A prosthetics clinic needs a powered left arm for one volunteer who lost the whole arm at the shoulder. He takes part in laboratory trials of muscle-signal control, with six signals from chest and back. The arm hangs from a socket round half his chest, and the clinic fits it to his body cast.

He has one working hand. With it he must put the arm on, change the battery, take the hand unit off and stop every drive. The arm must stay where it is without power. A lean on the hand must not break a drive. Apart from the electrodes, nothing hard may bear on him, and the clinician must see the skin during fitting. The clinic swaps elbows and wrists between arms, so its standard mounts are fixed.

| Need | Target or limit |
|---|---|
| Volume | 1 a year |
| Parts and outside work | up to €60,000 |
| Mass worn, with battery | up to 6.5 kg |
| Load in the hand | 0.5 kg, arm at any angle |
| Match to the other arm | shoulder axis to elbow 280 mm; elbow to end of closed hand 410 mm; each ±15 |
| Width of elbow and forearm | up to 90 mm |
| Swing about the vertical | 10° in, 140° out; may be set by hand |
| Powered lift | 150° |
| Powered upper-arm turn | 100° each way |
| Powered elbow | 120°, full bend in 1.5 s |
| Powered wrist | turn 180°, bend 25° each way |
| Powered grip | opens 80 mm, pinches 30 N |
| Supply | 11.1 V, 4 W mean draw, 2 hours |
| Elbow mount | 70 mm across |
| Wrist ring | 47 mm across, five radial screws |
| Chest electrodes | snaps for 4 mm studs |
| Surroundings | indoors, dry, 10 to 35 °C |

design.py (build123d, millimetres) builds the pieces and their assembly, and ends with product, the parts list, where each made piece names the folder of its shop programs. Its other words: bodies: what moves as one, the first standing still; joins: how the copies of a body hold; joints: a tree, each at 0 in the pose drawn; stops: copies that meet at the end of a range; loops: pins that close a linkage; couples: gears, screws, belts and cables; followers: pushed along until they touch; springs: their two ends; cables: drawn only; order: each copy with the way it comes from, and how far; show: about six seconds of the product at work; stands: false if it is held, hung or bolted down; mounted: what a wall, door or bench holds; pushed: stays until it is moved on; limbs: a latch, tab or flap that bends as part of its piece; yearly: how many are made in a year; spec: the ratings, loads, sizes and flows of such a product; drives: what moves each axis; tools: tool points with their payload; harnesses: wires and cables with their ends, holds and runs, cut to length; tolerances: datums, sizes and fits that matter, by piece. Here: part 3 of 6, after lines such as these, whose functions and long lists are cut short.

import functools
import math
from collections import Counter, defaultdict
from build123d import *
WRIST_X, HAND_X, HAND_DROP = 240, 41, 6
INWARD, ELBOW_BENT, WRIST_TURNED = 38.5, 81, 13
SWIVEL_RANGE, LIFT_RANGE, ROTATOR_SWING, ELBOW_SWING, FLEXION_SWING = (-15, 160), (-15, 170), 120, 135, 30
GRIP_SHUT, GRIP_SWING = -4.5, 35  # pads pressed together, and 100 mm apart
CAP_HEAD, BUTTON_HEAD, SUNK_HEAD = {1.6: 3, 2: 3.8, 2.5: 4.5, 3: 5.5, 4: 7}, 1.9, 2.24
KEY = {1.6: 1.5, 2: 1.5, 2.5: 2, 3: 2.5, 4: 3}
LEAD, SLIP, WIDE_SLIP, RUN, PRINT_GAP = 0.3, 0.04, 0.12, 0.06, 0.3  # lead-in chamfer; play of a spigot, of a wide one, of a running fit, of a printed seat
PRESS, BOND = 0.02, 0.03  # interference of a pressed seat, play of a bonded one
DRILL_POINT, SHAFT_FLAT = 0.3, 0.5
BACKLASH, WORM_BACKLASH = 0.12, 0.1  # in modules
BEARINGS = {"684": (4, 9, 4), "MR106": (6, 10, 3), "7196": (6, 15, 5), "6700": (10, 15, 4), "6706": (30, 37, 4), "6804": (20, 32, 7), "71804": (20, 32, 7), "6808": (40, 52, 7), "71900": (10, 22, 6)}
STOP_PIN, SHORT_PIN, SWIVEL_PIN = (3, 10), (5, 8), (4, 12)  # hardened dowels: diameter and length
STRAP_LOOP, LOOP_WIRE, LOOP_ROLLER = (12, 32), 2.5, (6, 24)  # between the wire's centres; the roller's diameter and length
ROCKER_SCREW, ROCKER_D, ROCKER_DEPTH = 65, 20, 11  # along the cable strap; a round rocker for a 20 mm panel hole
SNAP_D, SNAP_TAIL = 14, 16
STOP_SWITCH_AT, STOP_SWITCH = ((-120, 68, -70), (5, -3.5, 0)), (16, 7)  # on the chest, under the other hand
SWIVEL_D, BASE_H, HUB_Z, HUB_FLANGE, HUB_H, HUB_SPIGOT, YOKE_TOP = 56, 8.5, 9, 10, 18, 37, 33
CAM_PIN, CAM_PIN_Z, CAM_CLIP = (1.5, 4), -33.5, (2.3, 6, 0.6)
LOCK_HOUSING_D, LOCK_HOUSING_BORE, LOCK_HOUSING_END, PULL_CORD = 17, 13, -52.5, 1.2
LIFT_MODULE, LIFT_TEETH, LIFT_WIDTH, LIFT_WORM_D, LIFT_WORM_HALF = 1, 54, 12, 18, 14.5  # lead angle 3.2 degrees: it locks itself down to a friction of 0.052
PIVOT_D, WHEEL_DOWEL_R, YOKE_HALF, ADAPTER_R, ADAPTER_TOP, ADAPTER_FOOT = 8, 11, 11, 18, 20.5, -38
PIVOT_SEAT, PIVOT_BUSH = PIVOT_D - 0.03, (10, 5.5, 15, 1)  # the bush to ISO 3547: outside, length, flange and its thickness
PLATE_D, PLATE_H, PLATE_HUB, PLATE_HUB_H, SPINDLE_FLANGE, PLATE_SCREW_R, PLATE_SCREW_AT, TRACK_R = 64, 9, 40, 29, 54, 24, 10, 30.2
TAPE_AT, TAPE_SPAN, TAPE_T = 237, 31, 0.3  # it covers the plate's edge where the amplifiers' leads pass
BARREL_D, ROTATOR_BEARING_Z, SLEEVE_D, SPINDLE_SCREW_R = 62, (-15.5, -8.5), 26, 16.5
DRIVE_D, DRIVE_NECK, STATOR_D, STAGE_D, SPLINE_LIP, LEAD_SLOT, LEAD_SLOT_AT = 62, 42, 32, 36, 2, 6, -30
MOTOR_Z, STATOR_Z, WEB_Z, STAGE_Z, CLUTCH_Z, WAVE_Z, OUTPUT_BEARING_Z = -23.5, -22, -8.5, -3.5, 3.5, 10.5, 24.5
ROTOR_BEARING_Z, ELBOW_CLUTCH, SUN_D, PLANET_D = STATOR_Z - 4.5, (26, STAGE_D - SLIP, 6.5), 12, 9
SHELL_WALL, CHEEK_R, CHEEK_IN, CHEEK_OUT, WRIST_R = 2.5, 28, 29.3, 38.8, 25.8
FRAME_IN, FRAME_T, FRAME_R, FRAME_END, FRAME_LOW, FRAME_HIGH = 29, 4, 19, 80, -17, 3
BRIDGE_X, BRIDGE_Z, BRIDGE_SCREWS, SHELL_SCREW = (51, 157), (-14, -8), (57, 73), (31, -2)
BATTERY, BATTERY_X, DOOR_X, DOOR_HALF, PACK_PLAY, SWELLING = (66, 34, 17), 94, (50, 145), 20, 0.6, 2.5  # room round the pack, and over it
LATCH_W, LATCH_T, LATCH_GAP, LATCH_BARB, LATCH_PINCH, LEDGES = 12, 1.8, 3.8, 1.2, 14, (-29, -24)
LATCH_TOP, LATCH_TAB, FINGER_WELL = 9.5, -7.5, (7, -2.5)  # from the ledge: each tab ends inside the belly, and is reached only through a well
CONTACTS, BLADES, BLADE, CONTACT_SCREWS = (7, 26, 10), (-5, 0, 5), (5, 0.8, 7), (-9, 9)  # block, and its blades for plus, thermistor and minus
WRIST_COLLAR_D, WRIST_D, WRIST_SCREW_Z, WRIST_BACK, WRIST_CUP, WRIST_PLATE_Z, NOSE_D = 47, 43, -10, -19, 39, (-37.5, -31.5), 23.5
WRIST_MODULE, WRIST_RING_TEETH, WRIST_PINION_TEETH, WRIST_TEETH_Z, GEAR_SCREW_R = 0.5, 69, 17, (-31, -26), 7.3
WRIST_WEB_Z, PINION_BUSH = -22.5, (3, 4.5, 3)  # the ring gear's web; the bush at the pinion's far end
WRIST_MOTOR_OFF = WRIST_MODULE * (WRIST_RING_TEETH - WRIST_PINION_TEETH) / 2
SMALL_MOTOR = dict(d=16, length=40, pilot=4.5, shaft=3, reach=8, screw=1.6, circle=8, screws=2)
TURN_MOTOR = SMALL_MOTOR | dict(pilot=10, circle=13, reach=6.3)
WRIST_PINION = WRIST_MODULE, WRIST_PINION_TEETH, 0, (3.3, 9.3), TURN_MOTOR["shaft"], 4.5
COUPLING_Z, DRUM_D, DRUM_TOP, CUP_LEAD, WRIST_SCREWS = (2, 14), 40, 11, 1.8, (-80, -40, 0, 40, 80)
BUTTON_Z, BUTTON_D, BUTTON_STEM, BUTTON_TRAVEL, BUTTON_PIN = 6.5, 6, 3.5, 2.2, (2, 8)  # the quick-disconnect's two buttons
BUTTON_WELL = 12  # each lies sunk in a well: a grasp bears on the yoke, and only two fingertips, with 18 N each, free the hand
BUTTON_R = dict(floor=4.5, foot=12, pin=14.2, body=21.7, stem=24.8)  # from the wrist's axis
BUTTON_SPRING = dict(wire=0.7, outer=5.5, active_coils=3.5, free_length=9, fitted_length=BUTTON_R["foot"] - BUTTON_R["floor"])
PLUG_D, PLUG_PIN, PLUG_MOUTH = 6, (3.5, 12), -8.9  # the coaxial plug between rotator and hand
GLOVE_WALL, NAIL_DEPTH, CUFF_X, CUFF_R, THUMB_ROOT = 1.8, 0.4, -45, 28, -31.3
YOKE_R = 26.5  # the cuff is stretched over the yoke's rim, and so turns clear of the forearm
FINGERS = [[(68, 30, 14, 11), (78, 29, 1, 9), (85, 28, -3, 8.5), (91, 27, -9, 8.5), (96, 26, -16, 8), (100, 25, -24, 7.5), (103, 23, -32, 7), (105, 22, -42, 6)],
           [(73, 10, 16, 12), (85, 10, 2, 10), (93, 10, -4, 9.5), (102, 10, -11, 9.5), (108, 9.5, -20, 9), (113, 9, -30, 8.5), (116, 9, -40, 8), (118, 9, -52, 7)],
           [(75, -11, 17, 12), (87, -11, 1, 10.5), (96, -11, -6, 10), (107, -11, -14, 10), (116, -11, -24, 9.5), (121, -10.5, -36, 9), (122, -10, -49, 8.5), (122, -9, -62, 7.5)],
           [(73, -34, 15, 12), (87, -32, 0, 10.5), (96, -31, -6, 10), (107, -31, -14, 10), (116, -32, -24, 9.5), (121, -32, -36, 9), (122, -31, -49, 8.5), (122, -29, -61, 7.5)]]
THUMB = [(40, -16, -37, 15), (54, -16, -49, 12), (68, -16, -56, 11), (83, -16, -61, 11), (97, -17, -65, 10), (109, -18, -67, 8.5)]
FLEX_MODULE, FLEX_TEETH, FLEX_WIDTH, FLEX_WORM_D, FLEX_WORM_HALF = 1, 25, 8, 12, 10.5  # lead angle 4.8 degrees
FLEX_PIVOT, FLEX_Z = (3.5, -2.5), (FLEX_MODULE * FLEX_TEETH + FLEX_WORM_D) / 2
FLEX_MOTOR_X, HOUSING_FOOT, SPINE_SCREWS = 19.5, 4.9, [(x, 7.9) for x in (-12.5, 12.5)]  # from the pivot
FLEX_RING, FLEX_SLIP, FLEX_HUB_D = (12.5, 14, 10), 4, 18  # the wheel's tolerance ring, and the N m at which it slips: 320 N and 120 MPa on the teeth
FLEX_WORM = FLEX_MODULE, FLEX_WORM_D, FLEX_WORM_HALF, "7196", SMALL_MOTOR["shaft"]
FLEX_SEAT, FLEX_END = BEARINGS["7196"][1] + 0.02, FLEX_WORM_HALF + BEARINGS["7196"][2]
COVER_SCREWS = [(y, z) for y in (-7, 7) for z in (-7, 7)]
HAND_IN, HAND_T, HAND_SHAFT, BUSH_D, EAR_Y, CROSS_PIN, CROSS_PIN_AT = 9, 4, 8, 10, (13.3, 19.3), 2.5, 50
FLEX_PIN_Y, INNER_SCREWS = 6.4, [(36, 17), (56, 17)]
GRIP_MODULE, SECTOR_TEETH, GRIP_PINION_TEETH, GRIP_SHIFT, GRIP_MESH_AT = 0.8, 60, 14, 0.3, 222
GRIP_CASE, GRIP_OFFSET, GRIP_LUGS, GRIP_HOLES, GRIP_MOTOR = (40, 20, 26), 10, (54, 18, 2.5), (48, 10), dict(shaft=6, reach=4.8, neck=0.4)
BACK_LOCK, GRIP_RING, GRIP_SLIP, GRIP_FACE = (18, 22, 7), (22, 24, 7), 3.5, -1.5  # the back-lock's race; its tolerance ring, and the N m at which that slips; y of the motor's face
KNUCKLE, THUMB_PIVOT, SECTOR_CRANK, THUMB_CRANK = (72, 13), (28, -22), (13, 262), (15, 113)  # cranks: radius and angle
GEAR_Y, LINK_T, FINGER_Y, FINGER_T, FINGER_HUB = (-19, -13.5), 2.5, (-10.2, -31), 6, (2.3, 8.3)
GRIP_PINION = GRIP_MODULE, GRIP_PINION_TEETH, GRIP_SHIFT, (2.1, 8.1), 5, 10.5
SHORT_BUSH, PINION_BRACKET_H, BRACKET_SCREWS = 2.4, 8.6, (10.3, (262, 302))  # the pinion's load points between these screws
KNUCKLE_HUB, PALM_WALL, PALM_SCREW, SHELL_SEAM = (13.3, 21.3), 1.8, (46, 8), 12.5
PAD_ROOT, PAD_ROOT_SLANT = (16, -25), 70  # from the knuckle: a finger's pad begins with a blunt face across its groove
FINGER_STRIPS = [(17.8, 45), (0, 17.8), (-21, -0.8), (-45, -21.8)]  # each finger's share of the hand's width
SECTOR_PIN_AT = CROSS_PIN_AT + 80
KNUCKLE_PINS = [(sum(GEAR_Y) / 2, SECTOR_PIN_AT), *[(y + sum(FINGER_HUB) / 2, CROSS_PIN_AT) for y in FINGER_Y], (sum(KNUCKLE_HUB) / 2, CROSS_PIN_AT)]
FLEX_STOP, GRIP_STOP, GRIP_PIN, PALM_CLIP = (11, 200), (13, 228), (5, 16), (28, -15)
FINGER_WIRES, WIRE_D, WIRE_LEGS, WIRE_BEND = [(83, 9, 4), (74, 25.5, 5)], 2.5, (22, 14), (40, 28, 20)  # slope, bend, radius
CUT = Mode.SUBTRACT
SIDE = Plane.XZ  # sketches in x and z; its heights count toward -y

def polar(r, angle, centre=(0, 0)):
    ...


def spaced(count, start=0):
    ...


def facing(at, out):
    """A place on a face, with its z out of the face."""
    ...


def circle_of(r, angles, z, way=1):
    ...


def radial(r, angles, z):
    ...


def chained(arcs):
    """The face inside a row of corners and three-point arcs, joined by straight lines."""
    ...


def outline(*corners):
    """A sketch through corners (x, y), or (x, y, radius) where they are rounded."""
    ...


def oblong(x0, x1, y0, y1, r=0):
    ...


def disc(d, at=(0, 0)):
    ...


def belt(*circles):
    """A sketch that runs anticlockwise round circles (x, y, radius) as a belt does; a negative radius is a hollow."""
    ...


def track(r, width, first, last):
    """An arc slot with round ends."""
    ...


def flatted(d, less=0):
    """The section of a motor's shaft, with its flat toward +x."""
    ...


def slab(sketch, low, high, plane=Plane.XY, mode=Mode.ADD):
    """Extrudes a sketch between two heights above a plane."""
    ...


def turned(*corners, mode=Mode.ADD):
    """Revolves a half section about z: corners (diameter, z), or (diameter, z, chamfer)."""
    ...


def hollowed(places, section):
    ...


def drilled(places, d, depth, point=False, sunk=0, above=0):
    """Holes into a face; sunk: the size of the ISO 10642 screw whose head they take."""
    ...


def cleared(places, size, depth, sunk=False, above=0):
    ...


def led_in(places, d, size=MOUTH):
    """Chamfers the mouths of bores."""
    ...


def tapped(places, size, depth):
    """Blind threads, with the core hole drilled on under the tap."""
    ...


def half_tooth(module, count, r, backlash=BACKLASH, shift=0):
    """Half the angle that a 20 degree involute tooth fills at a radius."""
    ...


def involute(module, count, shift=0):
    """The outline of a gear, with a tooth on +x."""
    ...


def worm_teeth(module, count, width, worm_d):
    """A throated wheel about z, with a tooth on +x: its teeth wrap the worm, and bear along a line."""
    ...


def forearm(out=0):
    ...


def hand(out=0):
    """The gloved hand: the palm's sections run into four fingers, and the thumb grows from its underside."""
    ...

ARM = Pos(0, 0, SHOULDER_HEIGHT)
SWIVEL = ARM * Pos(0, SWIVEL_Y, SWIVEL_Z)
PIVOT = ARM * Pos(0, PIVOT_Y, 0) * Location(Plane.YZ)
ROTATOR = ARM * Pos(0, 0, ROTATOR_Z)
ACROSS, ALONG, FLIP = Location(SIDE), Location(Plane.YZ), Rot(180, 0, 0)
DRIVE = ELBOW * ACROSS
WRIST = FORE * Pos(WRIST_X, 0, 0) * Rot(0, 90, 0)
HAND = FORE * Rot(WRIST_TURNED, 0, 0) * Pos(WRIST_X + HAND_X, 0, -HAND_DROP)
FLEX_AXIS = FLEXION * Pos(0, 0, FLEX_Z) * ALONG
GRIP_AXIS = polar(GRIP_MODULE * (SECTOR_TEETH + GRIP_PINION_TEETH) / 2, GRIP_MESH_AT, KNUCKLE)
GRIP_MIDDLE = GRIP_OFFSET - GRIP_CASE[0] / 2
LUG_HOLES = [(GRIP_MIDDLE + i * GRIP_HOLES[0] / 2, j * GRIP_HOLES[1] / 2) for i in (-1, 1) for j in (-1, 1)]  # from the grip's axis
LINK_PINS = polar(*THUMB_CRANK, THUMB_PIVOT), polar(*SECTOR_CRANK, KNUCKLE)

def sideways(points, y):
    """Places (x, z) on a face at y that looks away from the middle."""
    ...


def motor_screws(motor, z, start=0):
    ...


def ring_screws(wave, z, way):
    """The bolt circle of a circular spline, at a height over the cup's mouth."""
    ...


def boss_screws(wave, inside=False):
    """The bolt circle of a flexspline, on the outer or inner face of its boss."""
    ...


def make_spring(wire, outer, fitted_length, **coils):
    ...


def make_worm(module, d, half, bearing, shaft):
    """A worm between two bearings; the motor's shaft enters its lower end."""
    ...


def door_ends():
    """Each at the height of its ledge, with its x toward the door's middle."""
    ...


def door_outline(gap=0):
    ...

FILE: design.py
def door_latch():
    """A hairpin spring whose barb lies on the shell's ledge; 10 N on the tab at its free leg's end lets it go."""
    t, r, barb = LATCH_T, LATCH_GAP / 2 + LATCH_T, -PRINT_GAP - LATCH_BARB
    corners = [(0, LATCH_TAB, 0.4), (t, LATCH_TAB, 0.4), (t, LATCH_TOP - t, r - t - 0.1), (2 * r - t, LATCH_TOP - t, r - t - 0.1), (2 * r - t, 0), (2 * r, 0), (2 * r, LATCH_TOP, r - 0.1), (0, LATCH_TOP, r - 0.1),
               (0, 4.5), (barb, 1), (barb, 0.3), (0, 0)]
    return Solid.extrude(SIDE.offset(LATCH_W / 2) * outline(*corners), (0, LATCH_W, 0))


def make_battery_door():
    """With the pack taped into it, it is a cassette: one hand pinches both tabs and takes it out to the charger."""
    (length, width, height), top, root = BATTERY, BRIDGE_Z[0], LATCH_T + LATCH_GAP
    x0, x1, half = BATTERY_X - length / 2 - PACK_PLAY, BATTERY_X + length / 2, DOOR_HALF - 0.2
    with BuildPart() as door:
        slab(door_outline(), -50, -20)
        add(forearm(-SHELL_WALL), mode=CUT)
        slab(outline((-half, -50), (half, -50), (half, top - 4), (half - 1, top), (1 - half, top), (-half, top - 4)), x0 - 2, x1, Plane.YZ)
        for end in door_ends():
            slab(oblong(root, root + LATCH_T, -LATCH_W / 2, LATCH_W / 2), -20, 0, Plane(end))
            slab(oblong(-1, root, -LATCH_W / 2 - 0.6, LATCH_W / 2 + 0.6), -20, 0, Plane(end), CUT)
        add(forearm(), mode=Mode.INTERSECT)
        slab(oblong(-width / 2 - PACK_PLAY, width / 2 + PACK_PLAY, top - height, 0, 6), x0, x1 + PACK_PLAY, Plane.YZ, CUT)
        add([end * door_latch() for end in door_ends()])
    return door.part


# ---------------------------------------------------------------- wrist rotator
def make_wrist_collar():
    with BuildPart() as collar:
        turned((WRIST_D, -22), (WRIST_COLLAR_D, -22, 0.5), (WRIST_COLLAR_D, 0), (WRIST_D, 0, LEAD))
        cleared(radial(WRIST_COLLAR_D / 2 - 0.2, WRIST_SCREWS, WRIST_SCREW_Z), 2.5, 3, sunk=True, above=0.5)
    return collar.part


def make_wrist_housing():
    d, back, seat = WRIST_D - SLIP, WRIST_PLATE_Z[0], BEARINGS["6804"][1] - PRESS
    with BuildPart() as housing:
        turned((WRIST_CUP + 0.6, back), (d, back, LEAD), (d, 0), (WRIST_COLLAR_D, 0), (WRIST_COLLAR_D, 1.5, LEAD), (seat, 1.5, LEAD), (seat, -5.5 - SLIP), (29, -5.5 - SLIP), (29, WRIST_BACK + 7),
               (seat, WRIST_BACK + 7), (seat, WRIST_BACK, LEAD), (WRIST_CUP, WRIST_BACK), (WRIST_CUP, WRIST_PLATE_Z[1]), (WRIST_CUP + 0.6, WRIST_PLATE_Z[1]))
        drilled(radial(d / 2, WRIST_SCREWS, WRIST_SCREW_Z), 2.5, 8)  # M2.5
        cleared(radial(d / 2 - 0.15, spaced(3, 60), sum(WRIST_PLATE_Z) / 2), 2, 3, sunk=True, above=0.5)
    return housing.part


def button_pins(z):
    return [Rot(0, 0, a) * Pos(BUTTON_R["pin"], BUTTON_D / 2, z) for a in (90, 270)]


def make_wrist_spindle():
    back, drum = WRIST_BACK - 0.9, DRUM_D - SLIP
    with BuildPart() as spindle:
        turned((9.5, back), (20, back, 0.5), (20, 1.5), (NOSE_D, 1.5), (NOSE_D, COUPLING_Z[0]), (drum, COUPLING_Z[0]), (drum, DRUM_TOP, 0.5), (PLUG_D + 1, DRUM_TOP, 1), (PLUG_D + 1, -9), (5, -9), (5, -14.5), (9.5, -14.5))
        tapped(circle_of(GEAR_SCREW_R, spaced(4), back, -1), 2, 4.5)
        drilled(radial(DRUM_D / 2, (90, 270), BUTTON_Z), BUTTON_D, DRUM_D / 2 - BUTTON_R["floor"])
        drilled(button_pins(DRUM_TOP), BUTTON_PIN[0], DRUM_TOP - COUPLING_Z[0])
    return spindle.part


def make_release_button():
    """Its body stands in a keyhole of the hand's cup; pressed in, only its stem does, which passes the slot. A pin in its groove ends the travel."""
    r, d, neck = BUTTON_R, BUTTON_D - RUN, BUTTON_D - BUTTON_PIN[0] - 0.2
    low, high = r["pin"] - BUTTON_PIN[0] / 2, r["pin"] + BUTTON_PIN[0] / 2 + BUTTON_TRAVEL
    with BuildPart() as button:
        turned((0, r["foot"]), (d, r["foot"], LEAD), (d, low), (neck, low), (neck, high), (d, high), (d, r["body"], LEAD), (BUTTON_STEM, r["body"]), (BUTTON_STEM, r["stem"], 0.5), (0, r["stem"]))
    return button.part


def make_button_spring():
    return make_spring(**BUTTON_SPRING)


def wrist_ring_teeth():
    """The hole of the internal gear, with a gap on +x."""
    flank = [WRIST_MODULE * (WRIST_RING_TEETH / 2 + h) for h in (-0.8, -0.1, 0.6, 1.25)]
    return [polar(r, a + way * half_tooth(WRIST_MODULE, WRIST_RING_TEETH, r, -BACKLASH)) for a in spaced(WRIST_RING_TEETH) for way in (-1, 1) for r in flank[::-way]]

def wrist_ring_blank():
    (low, high), bore, relief, d = WRIST_TEETH_Z, WRIST_MODULE * (WRIST_RING_TEETH - 2), WRIST_MODULE * (WRIST_RING_TEETH + 3), WRIST_CUP - 0.4
    with BuildPart() as blank:  # the tool that cuts the teeth runs out into the relief
        turned((bore, low), (d, low, LEAD), (d, WRIST_BACK - 0.6, LEAD), (NOSE_D, WRIST_BACK - 0.6), (NOSE_D, WRIST_BACK), (20 + SLIP, WRIST_BACK), (20 + SLIP, WRIST_BACK - 1), (9.5, WRIST_BACK - 1),
               (9.5, WRIST_WEB_Z), (relief, WRIST_WEB_Z), (relief, high), (bore, high))
    return blank.part


def make_wrist_ring_gear():
    (low, high), blank = WRIST_TEETH_Z, wrist_ring_blank()
    with BuildPart() as gear:
        add(blank)
        cleared(circle_of(GEAR_SCREW_R, spaced(4, WRIST_TURNED), WRIST_WEB_Z, -1), 2, 3, sunk=True)
        slab(outline(*wrist_ring_teeth()), low, high + 0.5, mode=CUT)
    return gear.part


def make_pinion(blank, module, count, shift, teeth, shaft, depth):
    """Cuts teeth between two heights of a turned blank, and the hole for its motor's shaft from z = 0."""
    with BuildPart() as pinion:
        add(blank)
        slab(disc(module * (count + 4)) - involute(module, count, shift), *teeth, mode=CUT)
        drilled([facing((-SHAFT_FLAT / 2, 0, 0), (0, 0, -1))], shaft - SHAFT_FLAT - 0.1, depth + 2, point=True)
        slab(flatted(shaft), 0, depth, mode=CUT)
    return pinion.part


def wrist_pinion_blank():
    """It runs on journals of its own, in a ball bearing and a bush: the motor's shaft only turns it."""
    (hub, _, width), (low, high), tip, journal = BEARINGS["MR106"], WRIST_PINION[3], WRIST_MODULE * (WRIST_PINION_TEETH + 2), PINION_BUSH[0] - SLIP
    with BuildPart() as blank:
        turned((0, 0), (hub, 0, LEAD), (hub, width), (hub + 1, width), (hub + 1, low), (tip, low), (tip, high), (journal, high), (journal, high + PINION_BUSH[2], LEAD), (0, high + PINION_BUSH[2]))
    return blank.part


def make_wrist_pinion():
    return make_pinion(wrist_pinion_blank(), *WRIST_PINION)


def grip_pinion_blank():
    """It runs in a bush at each end: the back-lock's shaft only turns it."""
    (low, high), end, hub, tip = GRIP_PINION[3], GRIP_PINION[5], HAND_SHAFT - SLIP, GRIP_MODULE * (GRIP_PINION_TEETH + 2 + 2 * GRIP_SHIFT)
    with BuildPart() as blank:
        turned((0, 0), (hub, 0, LEAD), (hub, low), (tip, low), (tip, high), (hub, high), (hub, end, LEAD), (0, end))
    return blank.part


def make_grip_pinion():
    return make_pinion(grip_pinion_blank(), *GRIP_PINION)


def wrist_plate_blank():
    (low, high), d = WRIST_PLATE_Z, WRIST_CUP + 0.6 - SLIP
    with BuildPart() as blank:
        turned((0, low), (d, low, LEAD), (d, high), (34, high), (34, WRIST_WEB_Z - 0.5), (0, WRIST_WEB_Z - 0.5))
    return blank.part


def make_wrist_motor_plate():
    (low, high), top, motor = WRIST_PLATE_Z, WRIST_WEB_Z - 0.5, Pos(WRIST_MOTOR_OFF, 0, 0)
    blank, seat = wrist_plate_blank(), [motor * facing((0, 0, low), (0, 0, -1))]
    with BuildPart() as plate:
        add(blank)
        slab(disc(WRIST_CUP) - belt((0, 0, 6.5), (WRIST_MOTOR_OFF, 0, 3.5)), high, top, mode=CUT)  # leaves a bridge over the pinion
        drilled([Pos(0, 0, top)], 8.5, top - low)
        drilled(seat, BEARINGS["MR106"][1] + BOND, WRIST_TEETH_Z[1] - low)
        led_in(seat, BEARINGS["MR106"][1] + BOND, LEAD)
        drilled(seat, PINION_BUSH[1] - PRESS, top - low)
        cleared([motor * place for place in motor_screws(TURN_MOTOR, high, 90)], 1.6, high - low)
        tapped(radial((WRIST_CUP + 0.6) / 2, spaced(3, 60), (low + high) / 2), 2, 5.5)
    return plate.part


def make_wrist_yoke():
    (back, face), button, floor = (z - HAND_X for z in COUPLING_Z), (BUTTON_Z - HAND_X, HAND_DROP), BUTTON_R["stem"] - BUTTON_TRAVEL
    x, z = FLEX_PIVOT
    with BuildPart() as yoke:
        slab(disc(2 * YOKE_R, (0, HAND_DROP)), back, face, Plane.YZ)
        for low in (EAR_Y[0], -EAR_Y[1]):
            slab(chained([[Vector(x, z - 8), Vector(x + 8, z), Vector(x, z + 8)], [Vector(face, z + 8)], [Vector(face, z - 8)]]), low, low + EAR_Y[1] - EAR_Y[0], SIDE)
        slab(disc(DRUM_D, (0, HAND_DROP)), back, DRUM_TOP + 0.05 - HAND_X, Plane.YZ, CUT)
        led_in([facing((back, 0, HAND_DROP), (-1, 0, 0))], DRUM_D, CUP_LEAD)  # this pushes the buttons in as the hand goes on
        for low in (floor, -floor - 5):
            slab(Pos(button) * belt((0, 0, BUTTON_WELL / 2), (-10, 0, BUTTON_WELL / 2)), low, low + 5, SIDE, CUT)
        slab(disc(BUTTON_D, button), -30, 30, SIDE, CUT)
        slab(Pos(button) * oblong(-10, 0, -BUTTON_STEM / 2 - 0.1, BUTTON_STEM / 2 + 0.1), -30, 30, SIDE, CUT)
        slab(disc(PLUG_D, (0, HAND_DROP)), back, face, Plane.YZ, CUT)
        drilled(sideways([polar(*FLEX_STOP, FLEX_PIVOT)], EAR_Y[1]), STOP_PIN[0] - PRESS, EAR_Y[1] - EAR_Y[0])
        slab(disc(HAND_SHAFT, FLEX_PIVOT), -30, 30, SIDE, CUT)
        led_in(sideways([FLEX_PIVOT], -EAR_Y[1]), HAND_SHAFT, LEAD)
        drilled([Pos(x, sum(EAR_Y) / 2, z + 8)], CROSS_PIN, 16)
    return yoke.part


# ---------------------------------------------------------------- hand
def make_hand_shaft(start, end, pins):
    with BuildPart() as shaft:
        turned((0, start), (HAND_SHAFT - SLIP, start, 0.5), (HAND_SHAFT - SLIP, end, 0.5), (0, end))
        drilled([place for z, angle in pins for place in radial(5, [angle], z)], CROSS_PIN, 10)
    return shaft.part


def make_flexion_shaft():
    return make_hand_shaft(-EAR_Y[1], EAR_Y[1], [(-sum(EAR_Y) / 2, 0), (FLEX_PIN_Y, 0)])


def make_knuckle_shaft():
    return make_hand_shaft(-KNUCKLE_HUB[1], -FINGER_Y[1] - FINGER_HUB[0], [(-y, angle - CROSS_PIN_AT) for y, angle in KNUCKLE_PINS])


def make_flexion_hub():
    (seat, bore, width), half, face = FLEX_RING, HAND_IN - 0.1, FLEX_WIDTH / 2
    with BuildPart() as hub:  # pinned to the shaft; the wheel sits on it by a tolerance ring
        turned((HAND_SHAFT, -half), (seat, -half, LEAD), (seat, face - 1.5), (bore - RUN, face - 1.5, LEAD), (bore - RUN, face), (bore + 1, face), (bore + 1, half, LEAD), (HAND_SHAFT, half))
        drilled(radial(8, [0], FLEX_PIN_Y), CROSS_PIN, 16)
    return hub.part


def make_flexion_worm_wheel():
    (seat, bore, width), end, face = FLEX_RING, 0.2 - HAND_IN, FLEX_WIDTH / 2
    with BuildPart() as wheel:
        worm_teeth(FLEX_MODULE, FLEX_TEETH, FLEX_WIDTH, FLEX_WORM_D)
        turned((0, end), (FLEX_HUB_D, end, LEAD), (FLEX_HUB_D, 0), (0, 0))
        turned((0, end), (seat + RUN, end), (seat + RUN, face - 1.6 - width), (bore, face - 1.6 - width), (bore, face), (0, face), mode=CUT)
        led_in([Pos(0, 0, face)], bore, LEAD)
    return wheel.part


def make_flexion_worm():
    return make_worm(*FLEX_WORM)


def make_worm_housing():
    low, high, end, gap, axis = FLEX_Z - HAND_IN, FLEX_Z + HAND_IN, FLEX_END, FLEX_WIDTH / 2 + 0.5, Pos(0, 0, FLEX_Z) * ALONG
    with BuildPart() as housing:
        slab(outline((-end, HOUSING_FOOT), (end, HOUSING_FOOT), (end, low), (FLEX_MOTOR_X, low), (FLEX_MOTOR_X, high), (-end, high)) - disc(FLEX_HUB_D + 1), -HAND_IN, HAND_IN, SIDE)
        mouth = [axis * facing((0, 0, -end), (0, 0, -1))]
        drilled(mouth, FLEX_SEAT, 2 * end + 0.1)
        led_in(mouth, FLEX_SEAT, LEAD)
        drilled(mouth, 12, end + FLEX_MOTOR_X - 2)
        drilled(mouth, SMALL_MOTOR["pilot"], end + FLEX_MOTOR_X)
        cleared([axis * place for place in motor_screws(SMALL_MOTOR, FLEX_MOTOR_X)], 1.6, 2)
        slab(oblong(-end, end, -gap, gap), 0, low, mode=CUT)
        slab(oblong(-FLEX_WORM_HALF - 1, FLEX_WORM_HALF + 1, -gap, gap, 1.8), 0, FLEX_Z - 5, mode=CUT)  # the wheel's window
        tapped([axis * facing((y, z, -end), (0, 0, -1)) for y, z in COVER_SCREWS], 1.6, 4)
        drilled(sideways(SPINE_SCREWS, HAND_IN), 3, 2 * HAND_IN)  # M3
    return housing.part


def make_worm_cover():
    with BuildPart() as cover:
        slab(oblong(-HAND_IN, HAND_IN, -HAND_IN, HAND_IN, 2), 0, 2)
        drilled([Pos(0, 0, 2)], 12, 2)
        cleared([Pos(y, z, 2) for y, z in COVER_SCREWS], 1.6, 2)
    return cover.part


def hand_plate(outer, *underside):
    """A side plate of the hand's frame, with its outer face at that height."""
    screws = [(FLEX_PIVOT[0] + x, FLEX_PIVOT[1] + z) for x, z in SPINE_SCREWS]
    slab(belt((*screws[0], 5), *underside, (*KNUCKLE, 8), *[(*at, 5) for at in INNER_SCREWS[::-1]]), 0, HAND_T)
    drilled([Pos(*FLEX_PIVOT, HAND_T), Pos(*KNUCKLE, HAND_T)], BUSH_D, HAND_T)
    cleared([facing((*at, outer), (0, 0, 1 if outer else -1)) for at in screws], 3, HAND_T, sunk=True)


def make_thumb_side_plate():
    (_, seat, height), stop = GRIP_RING, polar(*GRIP_STOP, KNUCKLE)
    mouth = [facing((*GRIP_AXIS, -height), (0, 0, -1))]
    with BuildPart() as plate:
        hand_plate(HAND_T, (*FLEX_PIVOT, 8), (13, -21, -8), (*THUMB_PIVOT, 5), (*GRIP_AXIS, 15.3))
        slab(belt((*GRIP_AXIS, seat / 2 + 2), (*stop, 4.5)), -height, 0)  # houses the back-lock
        drilled(mouth, seat, height)
        led_in(mouth, seat)
        drilled([Pos(*GRIP_AXIS, HAND_T)], BUSH_D, HAND_T)
        drilled([Pos(*THUMB_PIVOT, HAND_T)], 4, HAND_T)  # M4
        drilled([Pos(GRIP_AXIS) * place for place in circle_of(*BRACKET_SCREWS, HAND_T)], 3, HAND_T)  # M3
        drilled([Pos(*stop, HAND_T)], GRIP_PIN[0] - PRESS, HAND_T + height)
    return plate.part


def make_outer_side_plate():
    (r, angle), lugs = FLEX_STOP, [(GRIP_AXIS[0] + x, GRIP_AXIS[1] + z) for x, z in LUG_HOLES]
    half, top = (size / 2 + PRINT_GAP for size in GRIP_CASE[:2])
    with BuildPart() as plate:
        hand_plate(0, *[(*polar(r, angle + a, FLEX_PIVOT), 5) for a in (-5, FLEXION_SWING)], (*lugs[2], 3.8))
        slab(Pos(FLEX_PIVOT) * track(r, STOP_PIN[0] + 0.3, angle - FLEXION_SWING + 0.4, angle + FLEXION_SWING - 0.4), 0, HAND_T, mode=CUT)
        slab(Pos(GRIP_AXIS) * Pos(GRIP_MIDDLE, 0) * oblong(-half, half, -2 * top, top, 1.5), 0, HAND_T, mode=CUT)  # the gearmotor lies in this notch
        drilled([Pos(*at, HAND_T) for at in (*INNER_SCREWS, PALM_SCREW, *lugs)], 3, HAND_T)  # M3
    return plate.part


def make_hand_bush(length=HAND_T):
    with BuildPart() as bush:
        turned((HAND_SHAFT, 0), (BUSH_D + 0.03, 0, LEAD), (BUSH_D + 0.03, length, LEAD), (HAND_SHAFT, length))
    return bush.part


def make_pinion_bush():
    return make_hand_bush(SHORT_BUSH)


def make_pinion_bracket():
    r, angles = BRACKET_SCREWS
    with BuildPart() as bracket:
        slab(belt((0, 0, 7), *[(*polar(r, a), 3.4) for a in angles]), 0, PINION_BRACKET_H)
        slab(Rot(0, 0, sum(angles) / 2) * oblong(-10, 7, -10, 10), 0, PINION_BRACKET_H - SHORT_BUSH, mode=CUT)
        drilled([Pos(0, 0, PINION_BRACKET_H)], BUSH_D, SHORT_BUSH)
        drilled(circle_of(r, angles, PINION_BRACKET_H), 3.2, PINION_BRACKET_H)
    return bracket.part


def sector_outline():
    crank = polar(SECTOR_CRANK[0], SECTOR_CRANK[1] - GRIP_MESH_AT)
    return belt((0, 0, 7.5), (*polar(27, -GRIP_SWING - 10), 1), (*polar(32, -18), 1), (*polar(27, 9), 1), (*crank, 4))


def sector_blank():
    width, stop = GEAR_Y[1] - GEAR_Y[0], GRIP_STOP[1] - GRIP_MESH_AT
    with BuildPart() as blank:
        slab(sector_outline(), 0, width)
        slab(disc(GRIP_MODULE * (SECTOR_TEETH + 2 - 2 * GRIP_SHIFT) + 0.02), 0, width, mode=Mode.INTERSECT)
        drilled([Pos(0, 0, width)], HAND_SHAFT, width)
        slab(track(GRIP_STOP[0], SHORT_PIN[0] + 0.3, stop - GRIP_SWING, stop - GRIP_SHUT), 0, width, mode=CUT)
        drilled(circle_of(SECTOR_CRANK[0], [SECTOR_CRANK[1] - GRIP_MESH_AT], width), 3, width)  # M3
        drilled(radial(20, [SECTOR_PIN_AT - GRIP_MESH_AT], width / 2), CROSS_PIN, 40)
    return blank.part


def make_finger_sector():
    blank = sector_blank()
    with BuildPart() as sector:
        add(blank)
        slab(involute(GRIP_MODULE, SECTOR_TEETH, -GRIP_SHIFT), 0, GEAR_Y[1] - GEAR_Y[0], mode=Mode.INTERSECT)
    return sector.part


def finger_circles(play=0):
    *joints, tip = [(x - KNUCKLE[0] - 0.7, z - KNUCKLE[1] - 0.5, r - GLOVE_WALL - 2) for x, y, z, r in FINGERS[2][3:7]]
    return [(x, z, r + play) for x, z, r in ((0, 0, 7.5), (tip[0] - 34, tip[1] + 6.5, -30), (tip[0], tip[1] - 1, 3), *joints[::-1])]


def make_finger():
    with BuildPart() as finger:
        slab(belt(*finger_circles()), -FINGER_HUB[1], FINGER_T / 2)
        slab(disc(26), -FINGER_HUB[0], FINGER_T, mode=CUT)
        slab(disc(200) - disc(36), -FINGER_HUB[1], -FINGER_T / 2, mode=CUT)
        slab(disc(HAND_SHAFT), -FINGER_HUB[1], 0, mode=CUT)
        drilled(radial(8, [CROSS_PIN_AT], -sum(FINGER_HUB) / 2), CROSS_PIN, 16)
    return finger.part


def thumb_circles(play=0):
    (x1, z1), (x2, z2) = ((THUMB[k][0] - THUMB_PIVOT[0], THUMB[k][2] - THUMB_PIVOT[1]) for k in (1, 4))
    return [(x, z, r + play) for x, z, r in ((*polar(*THUMB_CRANK), 4), (0, 0, 7), (x1 + 3, z1 - 0.5, 7), (x2 + 2.5, z2 - 0.8, 5.6), (x1 + 17, z1 + 22, -20))]


def make_thumb():
    width = GEAR_Y[1] - GEAR_Y[0]
    with BuildPart() as thumb:
        slab(belt(*thumb_circles()), 0, width)
        drilled([Pos(0, 0, width)], 6, width)
        drilled([Pos(*polar(*THUMB_CRANK), width)], 3, width)  # M3
    return thumb.part


def make_thumb_link():
    length = math.dist(*LINK_PINS)
    with BuildPart() as link:
        slab(belt((0, 0, 4), (length / 2, -12, -17.5), (length, 0, 4), (length / 2, 2, 13)), 0, LINK_T)  # bowed over the pinion's bracket
        drilled([Pos(x, 0, LINK_T) for x in (0, length)], 4, LINK_T)
    return link.part


def make_palm_clip():
    with BuildPart() as clip:  # grips the motors' wires where their loop under the wrist ends
        slab(oblong(-5, 5, 0, 5, 1), -4, 4, Plane.YZ)
        slab(belt((0, 2.6, 1.3), (0, 8, 1.3)), -5, 5, Plane.YZ, CUT)
    return clip.part


def wire_places():
    return [Pos(at) * Rot(0, WIRE_BEND[0], 0) for at in FINGER_WIRES]


def inside_glove():
    add(hand(-GLOVE_WALL - PRINT_GAP), mode=Mode.INTERSECT)


def shell_screws(points):
    seats = sideways(points, HAND_IN + HAND_T + 6)
    cleared(seats, 3, 6)
    drilled(seats, 6.2, 0, above=25)


def make_inner_hand():
    side = HAND_IN + HAND_T
    with BuildPart() as inner:  # fills the back of the glove, and walls in the gears on the thumb's side
        slab(outline((-45, -16), (-26, -16), (-26, SHELL_SEAM), (45, SHELL_SEAM), (45, 40), (-45, 40)), 24, 64, Plane.YZ)
        inside_glove()
        slab(outline((-27, -30), (side, -30), (side, 24.5, 2), (-14, 24.5, 6), (-27, 17, 6)), 10, 64, Plane.YZ, CUT)
        shell_screws(INNER_SCREWS)
    return inner.part


def make_palm_shell():
    with BuildPart() as palm:  # keeps what the hand holds off the motor and the wires
        slab(oblong(20, 59, PRINT_GAP - HAND_IN, 45), -30, SHELL_SEAM)
        add(hand(-GLOVE_WALL - PALM_WALL) & Solid.make_box(100, 100, 100, Plane((0, -50, PALM_WALL - 30))), mode=CUT)
        slab(disc(8.6, PALM_SCREW), -45, -HAND_IN - HAND_T, SIDE)
        inside_glove()
        shell_screws([PALM_SCREW])
    return palm.part


def make_finger_pad(k):
    """Fills a driven finger of the glove; the finger lies in a groove along its back."""
    circles, y, half = finger_circles(PRINT_GAP / 2), FINGER_Y[k - 2], (FINGER_T + PRINT_GAP) / 2
    spine = [circle[:2] for circle in (*circles[2:], circles[0])]
    end = polar(circles[2][2], -90, spine[0])
    groove = belt(*circles) + outline(*spine[::-1], end, (70, end[1]), (70, 40))
    with BuildPart() as pad:
        slab(Pos(KNUCKLE) * outline(PAD_ROOT, (30, -45), (42, -80), (70, -80), (70, 0), polar(25, PAD_ROOT_SLANT, PAD_ROOT)), -FINGER_STRIPS[k][1], -FINGER_STRIPS[k][0], SIDE)
        inside_glove()
        slab(Pos(KNUCKLE) * groove, -y - half, half - y, SIDE, CUT)
    return pad.part


def make_middle_pad():
    return make_finger_pad(2)


def make_index_pad():
    return make_finger_pad(3)


def make_thumb_pad():
    circles, play = thumb_circles(PRINT_GAP / 2), PRINT_GAP / 2
    (x1, z1, _), (x2, z2, r) = circles[2:4]
    with BuildPart() as pad:
        slab(outline((56, -80), (111, -80), (111, -45), (64, -45)), 0, 35, SIDE)
        inside_glove()
        slab(Pos(THUMB_PIVOT) * (belt(*circles) + outline((x1, z1), (x1, -70), (x2 + r, -70), (x2 + r, z2))), -GEAR_Y[1] - play, play - GEAR_Y[0], SIDE, CUT)
    return pad.part


def make_knuckle_block():
    x = KNUCKLE[0]
    with BuildPart() as block:  # carries the wires of ring and little finger, so that these open with the other two
        slab(outline((x, 3), (77, -2), (93, 16), (93, 40), (x, 40)), -45, -2, SIDE)
        slab(outline((76, 6), (86, -4), (96, 8), (93, 20)), -18, -2, SIDE)
        inside_glove()
        slab(oblong(x, x + 8.5, -10, 40), -KNUCKLE_HUB[0], 0, SIDE, CUT)
        slab(disc(15, KNUCKLE), -KNUCKLE_HUB[1], -KNUCKLE_HUB[0], SIDE)
        slab(disc(HAND_SHAFT + 0.2, KNUCKLE), -KNUCKLE_HUB[1] - PRINT_GAP, 0, SIDE, CUT)
        drilled(knuckle_block_pin(), CROSS_PIN, 40)
        drilled([place * Pos(10, 0, 0) * ALONG for place in wire_places()], WIRE_D + 0.1, 10)
    return block.part


def knuckle_block_pin():
    return [Pos(KNUCKLE[0], sum(KNUCKLE_HUB) / 2, KNUCKLE[1]) * ACROSS * place for place in radial(20, [CROSS_PIN_AT], 0)]


def wire_end(k):
    """Where the last leg of a finger's wire begins, with its z along that leg."""
    _, bend, r = WIRE_BEND
    x, z = polar(r, 90 - bend, (WIRE_LEGS[0], -r))
    return wire_places()[1 - k] * Pos(x, 0, z) * Rot(0, bend, 0) * ALONG


def make_finger_tip(k):
    with BuildPart() as tip:  # fills the glove's finger round its wire
        slab(oblong(80, 130, -60, 0), -FINGER_STRIPS[k][1], -FINGER_STRIPS[k][0], SIDE)
        split(bisect_by=Plane(wire_end(k)).offset(-8))
        inside_glove()
        drilled([wire_end(k) * FLIP], WIRE_D + 0.1, WIRE_LEGS[1] + 0.5)
        hollowed([wire_end(k) * Pos(0, -0.8, 0) * FLIP], [(0, 0), (WIRE_D + 2, 0), (WIRE_D + 3, 8), (0, 8)])
    return tip.part


def make_little_finger_tip():
    return make_finger_tip(0)


def make_ring_finger_tip():
    return make_finger_tip(1)


def make_finger_wire():
    (first, second), (_, bend, r) = WIRE_LEGS, WIRE_BEND
    with BuildPart() as wire:
        with BuildLine(SIDE):
            leg = Line((0, 0), (first, 0))
            knee = JernArc(leg @ 1, leg % 1, r, -bend)
            PolarLine(knee @ 1, second, -bend)
        with BuildSketch(Plane.YZ):
            Circle(WIRE_D / 2)
        sweep()
    return wire.part


def nail_beds():
    beds = []
    for *_, joint, tip in FINGERS:
        along = Vector(tip[:3]) - Vector(joint[:3])
        plane = Plane(Vector(joint[:3]) + along * 0.2, along, (-along.Z, 0, along.X))
        beds.append(Solid.extrude(Face(Wire([Edge.make_ellipse(0.75 * joint[3], 0.6 * joint[3], plane)])), plane.z_dir * 12) - hand(-NAIL_DEPTH))
    return beds


# ---------------------------------------------------------------- bought parts
@functools.cache
def glove():
    with BuildPart() as skin:
        add(hand())
        add(nail_beds(), mode=CUT)
        add(hand(-GLOVE_WALL), mode=CUT)
    return skin.part


def make_glove(over):
    """A stock glove is one skin that stretches; it is drawn as a unit of four parts, each of which moves with what it covers"""
    x0, x1 = {"wrist": (CUFF_X, FLEX_PIVOT[0]), "hand": (FLEX_PIVOT[0], KNUCKLE[0]), "fingers": (KNUCKLE[0], 140), "thumb": (0, 140)}[over]
    skin = glove()
    with BuildPart() as part:
        add(skin)
        slab(oblong(x0, x1, -50, 50), -90, 45, mode=Mode.INTERSECT)
        slab(oblong(10, THUMB[-1][0] - 0.2, -45, 0), -90, THUMB_ROOT, mode=Mode.INTERSECT if over == "thumb" else CUT)
    return part.part


@functools.cache
def make_screw(standard, d, length):
    key, tip = KEY.get(d, 1.5), [(d, -length, d / 10), (0, -length)]
    with BuildPart() as screw:
        if standard == "ISO4762":
            top = d
            turned((0, top), (CAP_HEAD[d], top, d / 12), (CAP_HEAD[d], 0), (d, 0), *tip)
        elif standard == "ISO10642":
            top, key = 0, key * 0.8
            turned((0, 0), (SUNK_HEAD * d, 0), (d, (1 - SUNK_HEAD) * d / 2), *tip)
        elif standard == "ISO4026":
            top, key = 0, d / 2
            turned((0, 0), (d, 0), *tip)
        elif standard == "ISO4027":
            top, key = 0, d / 2
            turned((0, 0), (d, 0), (d, 0.75 * DRILL_POINT * d - length), (d / 4, -length), (0, -length))
        else:
            top, key = 0.55 * d, key * 0.8
            turned((0, top), (d, top), (1.7 * d, 0.25 * d), (BUTTON_HEAD * d, 0.08 * d), (BUTTON_HEAD * d, 0), (d, 0), *tip)
        slab(outline(*[polar(key / math.sqrt(3), a) for a in spaced(6)]), top - 0.45 * d, top, mode=CUT)
    return screw.part


def make_shoulder_screw(d, length, thread, reach):
    with BuildPart() as screw:
        turned((0, length + 2), (d + 3, length + 2, LEAD), (d + 3, length), (d - SLIP, length), (d - SLIP, 0), (thread, 0), (thread, -reach, LEAD), (0, -reach))
        slab(outline(*[polar(2 / math.sqrt(3), a) for a in spaced(6)]), length + 0.5, length + 2, mode=CUT)
    return screw.part


def make_insert():
    with BuildPart() as insert:
        turned((4, -8), (5, -8), (5, 0), (4, 0))
    return insert.part


def make_nut(height):
    with BuildPart() as nut:
        slab(outline(*[polar(5.5 / math.sqrt(3), a) for a in spaced(6)]), 0, height)
        slab(disc(3), 0, height, mode=CUT)
    return nut.part


def make_flanged_bush():
    outside, length, flange, thickness = PIVOT_BUSH
    with BuildPart() as bush:
        turned((PIVOT_D, -thickness, LEAD), (flange, -thickness), (flange, 0), (outside + PRESS, 0), (outside + PRESS, length - thickness, LEAD), (PIVOT_D, length - thickness, LEAD))
    return bush.part


def make_cam_clip():
    groove, outside, thickness = CAM_CLIP
    with BuildPart() as clip:
        slab(disc(outside) - disc(groove) - oblong(0, outside, -0.45 * groove, 0.45 * groove), 0, thickness)
    return clip.part


def make_pull_knob():
    with BuildPart() as knob:
        revolve(SIDE * outline((PULL_CORD / 2, 0), (2.5, 0), (6.5, 14, 4), (PULL_CORD / 2, 14)), Axis.Z)
    return knob.part


@functools.cache
def make_dowel(d, length):
    with BuildPart() as dowel:
        turned((0, 0), (d, 0, d / 10), (d, length, d / 10), (0, length))
    return dowel.part


def make_pull_dowel(d, length):
    blank = make_dowel(d, length)
    with BuildPart() as dowel:
        add(blank)
        drilled([Pos(0, 0, length)], 3.3, 8, point=True)
    return dowel.part


def make_rivet(grip):
    with BuildPart() as rivet:  # countersunk on the wearer's side
        turned((0, 2.4), (3, 2.1), (5.5, 1.2), (7, 0), (4, 0), (4, 3.5 * DRILL_POINT - grip), (7, 0.5 * DRILL_POINT - grip), (5.5, -grip - 1.2), (3, -grip - 2.1), (0, -grip - 2.4))
    return rivet.part


@functools.cache
def make_race(bearing, outer):
    bore, outside, width = BEARINGS[bearing]
    inner = bore + 0.32 * (outside - bore)
    with BuildPart() as race:
        if outer:
            turned((inner + 0.3, 0), (outside, 0, LEAD), (outside, width, LEAD), (inner + 0.3, width))
        else:
            turned((bore, 0, 0.2), (inner, 0), (inner, width), (bore, width, 0.2))
    return race.part


def make_motor(d, length, pilot, shaft, reach, screw, circle, screws):
    """A gearmotor's case, behind its face at z = 0."""
    with BuildPart() as motor:
        turned((0, -length), (d, -length, 0.8), (d, -0.4 * length - 0.3), (d - 0.6, -0.4 * length), (d, 0.3 - 0.4 * length), (d, 0, LEAD), (pilot - SLIP, 0), (pilot - SLIP, 1.5, 0.2), (shaft + RUN, 1.5), (shaft + RUN, -6), (shaft + 2, -6), (shaft + 2, -8), (0, -8))
        drilled(circle_of(circle / 2, spaced(screws), 0), screw, 2.5 * screw)
    return motor.part


def make_grip_gearmotor():
    lugs, shaft = GRIP_FACE - HAND_IN + GRIP_LUGS[2], GRIP_MOTOR["shaft"]
    with BuildPart() as motor:  # motor and spur gears lie side by side; the shaft's spline is drawn as a flat
        for (length, width, height), top, r in ((GRIP_CASE, 0, 1.5), (GRIP_LUGS, lugs, 3)):
            slab(Pos(GRIP_MIDDLE, 0) * oblong(-length / 2, length / 2, -width / 2, width / 2, r), top - height, top)
        turned((0, 0), (shaft + RUN, 0), (shaft + RUN, -6), (shaft + 2, -6), (shaft + 2, -8), (0, -8), mode=CUT)
        cleared([Pos(*at, lugs) for at in LUG_HOLES], 3, GRIP_LUGS[2])
    return motor.part


def make_motor_shaft(shaft, reach, neck=2, **case):
    with BuildPart() as output:
        turned((0, -7.95), (shaft + 1.9, -7.95), (shaft + 1.9, -6.05), (shaft - 0.02, -6.05), (shaft - 0.02, neck), (0, neck))
        slab(flatted(shaft, 0.02), neck, reach)
    return output.part


def make_flexspline(wave):
    cup, boss, top = wave["cup"], wave["boss"], wave["length"]
    with BuildPart() as spline:  # drawn round and without its teeth
        turned((wave["bore"], top), (boss, top), (boss, top - 0.4), (cup, top - 0.4, 1), (cup, 0), (cup - 1, 0), (cup - 1, top - 0.9, 0.7), (boss, top - 0.9), (boss, top - wave["boss_t"]), (wave["bore"], top - wave["boss_t"]))
        cleared(boss_screws(wave, True), wave["boss_screws"][0], wave["boss_t"])
    return spline.part


def make_wave_generator(wave):
    across = wave["cup"] - 1.1
    with BuildPart() as generator:
        with BuildSketch():
            Ellipse(across / 2, across / 2 - 0.7)
            with PolarLocations(across / 4 + 0.5, 6):
                Circle(3, mode=CUT)
        extrude(amount=wave["width"])
        slab(flatted(6), 0, wave["width"], mode=CUT)
    return generator.part


def make_elbow_stator():
    with BuildPart() as stator:
        turned((18, STATOR_Z), (STATOR_D - SLIP, STATOR_Z, LEAD), (STATOR_D - SLIP, WEB_Z, 0.5), (18, WEB_Z))
        for a in spaced(12):
            slab(Rot(0, 0, a) * outline((8, -0.4), (14, -1.2), (14, 1.2), (8, 0.4)), STATOR_Z, WEB_Z, mode=CUT)
    return stator.part


def make_sun_gear():
    with BuildPart() as sun:
        slab(disc(SUN_D) - flatted(4 + SLIP), STAGE_Z + 0.5, STAGE_Z + 5)
    return sun.part


def make_planet_carrier():
    with BuildPart() as carrier:
        slab(disc(29.8), STAGE_Z + 5.2, CLUTCH_Z - 0.1)
        for a in spaced(3):
            slab(disc(PLANET_D - 0.3, polar((SUN_D + PLANET_D) / 2, a)), STAGE_Z + 0.5, STAGE_Z + 5.2)
        slab(flatted(6, 0.02), CLUTCH_Z - 0.1, CLUTCH_Z + 3)
    return carrier.part


def make_clutch_core(race, shaft, reach, output=6):
    """The motor's side turns it either way; a load from the other side wedges its rollers in the race."""
    bore, _, height = race
    with BuildPart() as core:
        slab(disc(bore - 5), 0.1, height)
        for a in spaced(6):
            slab(disc(4, polar(bore / 2 - 2.05, a)), 0.1, height)
        slab(flatted(output, 0.02), height, reach)
        slab(flatted(shaft), 0, height - 2.5, mode=CUT)
    return core.part


def make_circular_spline(wave):
    d, width = wave["d"] - SLIP / 2, wave["width"]
    with BuildPart() as spline:
        turned((wave["cup"] + 0.3, 0), (d, 0, LEAD), (d, width, LEAD), (wave["cup"] + 0.3, width))
        cleared(ring_screws(wave, width, 1), wave["ring_screws"][0], width)
    return spline.part

def make_slip_ring_body():
    with BuildPart() as body:
        turned((0, WRIST_PLATE_Z[0] - 3), (8.5 - SLIP, WRIST_PLATE_Z[0] - 3), (8.5 - SLIP, -15, LEAD), (5.1, -15), (5.1, -24), (0, -24))
    return body.part


def make_slip_ring_rotor():
    (d, length), back = PLUG_PIN, PLUG_MOUTH - 15
    with BuildPart() as rotor:
        turned((0, back), (5 - SLIP, back), (5 - SLIP, PLUG_MOUTH), (d + 0.1, PLUG_MOUTH, LEAD), (d + 0.1, PLUG_MOUTH - length), (0, PLUG_MOUTH - length))
    return rotor.part


def make_coaxial_plug():
    (d, length), neck, face = PLUG_PIN, PLUG_MOUTH + 0.5, COUPLING_Z[1]
    with BuildPart() as plug:
        turned((0, neck - length), (d, neck - length, 0.8), (d, neck), (PLUG_D - SLIP, neck, LEAD), (PLUG_D - SLIP, face), (8, face), (8, face + 2.5, LEAD), (0, face + 2.5))
    return plug.part


def make_battery():
    reach, thickness, depth = BLADE
    with BuildPart() as battery:
        Box(*BATTERY, align=(Align.CENTER, Align.CENTER, Align.MAX))
        fillet(battery.edges().filter_by(Axis.X), 6)
        for y in BLADES:  # its sprung sockets lie sunk in these slots
            slab(Pos(BATTERY[0] / 2, y) * oblong(-reach, 0, -thickness / 2, thickness / 2), -depth - 1, 0, mode=CUT)
    return battery.part


def make_battery_contacts():
    (length, width, height), (reach, thickness, depth) = CONTACTS, BLADE
    with BuildPart() as block:
        slab(oblong(-length / 2, length / 2, -width / 2, width / 2, 1), -height, 0)
        for y in BLADES:
            slab(Pos(-length / 2, y) * oblong(-reach, 0, -thickness / 2, thickness / 2), -depth, -1)
        drilled([Pos(0, y, 0) for y in CONTACT_SCREWS], 2.5, 6)
    return block.part


@functools.cache
def make_snap():
    with BuildPart() as snap:  # takes the 4 mm stud of an adhesive electrode
        turned((0, 3.5), (SNAP_D - 4, 3.5), (SNAP_D, 1.5), (SNAP_D, -3, 0.8), (4, -3), (4, 0), (0, 0))
        slab(disc(4.5), -SNAP_TAIL, -4, SIDE)
    return snap.part


def make_rocker_body():
    d, top = ROCKER_D - WIDE_SLIP, ROCKER_DEPTH + 1
    with BuildPart() as body:
        turned((3, 0), (d, 0, LEAD), (d, ROCKER_DEPTH), (d + 3, ROCKER_DEPTH), (d + 3, top, 0.5), (0, top), (0, 6), (3, 6))
        slab(oblong(-5, 5, -7, 7), top - 2, top, mode=CUT)
    return body.part


def make_rocker_paddle():
    with BuildPart() as paddle:
        slab(Pos(0, ROCKER_DEPTH) * outline((-10, 2.3), (0, -1), (10, 2.3), (10, 3.8), (0, 2, 20), (-10, 3.8)), -4.95, 4.95, Plane.YZ)
    return paddle.part


def make_strap_loop():
    span, width = STRAP_LOOP
    with BuildPart() as loop:
        sweep(SIDE * disc(LOOP_WIRE), oblong(0, span, -width / 2, width / 2, 3).outer_wire())
    return loop.part


def make_stop_switch():
    d, height = STOP_SWITCH
    with BuildPart() as switch:
        turned((0, 0), (d, 0), (d, height, 0.5), (8, height), (8, 3), (0, 3))
    return switch.part


def make_stop_button():
    d, height = STOP_SWITCH
    with BuildPart() as button:
        turned((0, 3), (8 - RUN, 3), (8 - RUN, height + 2), (d, height + 2), (d, height + 5, 1.5), (0, height + 5))
    return button.part


def make_edge_tape():
    r, hub = PLATE_D / 2, PLATE_HUB / 2
    with BuildPart() as tape:
        section = outline((hub, PLATE_H + 7), (r, PLATE_H), (r, 0.5), (r + TAPE_T, 0.5), (r + TAPE_T, PLATE_H + TAPE_T / 2), (hub, PLATE_H + 7 + TAPE_T))
        revolve(SIDE * section, Axis.Z, TAPE_SPAN)
    return tape.part


# ---------------------------------------------------------------- assembly
SCREWS = {"Bracket bolt": ("ISO10642", 4, 16), "Rocker screw": ("ISO7380", 3, 6), "Base screw": ("ISO4762", 4, 14), "Retainer screw": ("ISO10642", 4, 10), "Yoke screw": ("ISO4762", 3, 20),
          "Lift motor screw": ("ISO4762", 2.5, 8), "Cap screw": ("ISO10642", 2.5, 8), "Strut screw": ("ISO7380", 4, 10), "Clamp screw": ("ISO4762", 3, 10), "Tube screw": ("ISO10642", 2.5, 5),
          "Plate screw": ("ISO10642", 2.5, 8), "Sleeve screw": ("ISO10642", 2, 6), "Spindle screw": ("ISO10642", 3, 20), "Spline screw": ("ISO4762", 3, 6), "Ring screw": ("ISO10642", 2.5, 16), "Radial screw": ("ISO4027", 4, 5),
          "Circular spline screw": ("ISO4762", 3, 10), "Hub screw": ("ISO4762", 4, 6),
          "Neck screw": ("ISO4762", 4, 20), "Turntable screw": ("ISO4026", 4, 6), "Case screw": ("ISO10642", 2.5, 12), "Drive screw": ("ISO10642", 3, 25), "Output screw": ("ISO4762", 3, 8),
          "Bridge screw": ("ISO10642", 3, 10), "Board screw": ("ISO4762", 2.5, 10), "Shell screw": ("ISO4762", 3, 8), "Contact screw": ("ISO10642", 2.5, 10), "Wrist screw": ("ISO10642", 2.5, 8),
          "Gear screw": ("ISO10642", 2, 6), "Motor plate screw": ("ISO10642", 2, 6), "Small screw": ("ISO4762", 1.6, 5), "Wrist motor screw": ("ISO4762", 1.6, 8), "Hand screw": ("ISO10642", 3, 8),
          "Grip motor screw": ("ISO7380", 3, 6), "Inner hand screw": ("ISO4762", 3, 10), "Cable clamp screw": ("ISO7380", 3, 12), "Post screw": ("ISO10642", 3, 14),
          "Pinion bracket screw": ("ISO7380", 3, 12), "Keeper screw": ("ISO4026", 4, 8), "Amplifier screw": ("ISO10642", 2.5, 8), "Keel screw": ("ISO4762", 3, 10)}
STOP_PINS = {"Stop pin": STOP_PIN, "Short stop pin": SHORT_PIN, "Swivel stop pin": SWIVEL_PIN, "Grip stop pin": GRIP_PIN}
TORQUE_DOWEL, SPRING_PIN = (6, 22), (CROSS_PIN, 12)
NUT, THIN_NUT, RING_TAG = 2.4, 1.5, 0.8


def screw(name):
    return make_screw(*SCREWS[name])


def make_tapping_screw():
    with BuildPart() as tapping:
        turned((0, 1.8), (4.2, 1.8, 0.7), (4.2, 0), (2.2, 0), (2.2, -4.7), (0.4, -6.5), (0, -6.5))
    return tapping.part


def in_hand(at, y, turn=0):
    """A place (x, z) in the hand at y, with its z toward the thumb's side."""
    return HAND * Pos(at[0], y, at[1]) * ACROSS * Rot(0, 0, turn)


SIDES = (PIVOT, PIVOT * FLIP)
RACES = {"71804": [SWIVEL * Pos(0, 0, z) for z in (HUB_Z, HUB_Z + HUB_H - 7)], "6804": [WRIST * Pos(0, 0, z) for z in (WRIST_BACK, -5.5)],
         "71900": [ARM * Pos(0, 0, z) for z in (-ADAPTER_TOP, LIFT_WORM_HALF)], "6808": [ROTATOR * Pos(0, 0, ROTATOR_BEARING_Z[0])],
         "MR106": [WRIST * Pos(WRIST_MOTOR_OFF, 0, WRIST_PLATE_Z[0] + 2)], "684": [DRIVE * Pos(0, 0, z) for z in (WEB_Z, ROTOR_BEARING_Z)], "6706": [DRIVE * Pos(0, 0, OUTPUT_BEARING_Z)], "6700": [DRIVE * Pos(0, 0, -FRAME_IN - FRAME_T)],
         "7196": [FLEX_AXIS * Pos(0, 0, z) for z in (FLEX_WORM_HALF, -FLEX_END)]}
WRIST_MOTOR = WRIST * Pos(WRIST_MOTOR_OFF, 0, WRIST_PLATE_Z[0])
FLEX_MOTOR = FLEX_AXIS * Pos(0, 0, FLEX_MOTOR_X) * FLIP
GRIP = in_hand(GRIP_AXIS, -HAND_IN, GRIP_MESH_AT)
GRIP_SHAFT = GRIP * Rot(0, 0, 180 / GRIP_PINION_TEETH)
GRIP_SEAT = in_hand(GRIP_AXIS, GRIP_FACE)
WHEEL = in_hand(FLEX_PIVOT, 0, 90)
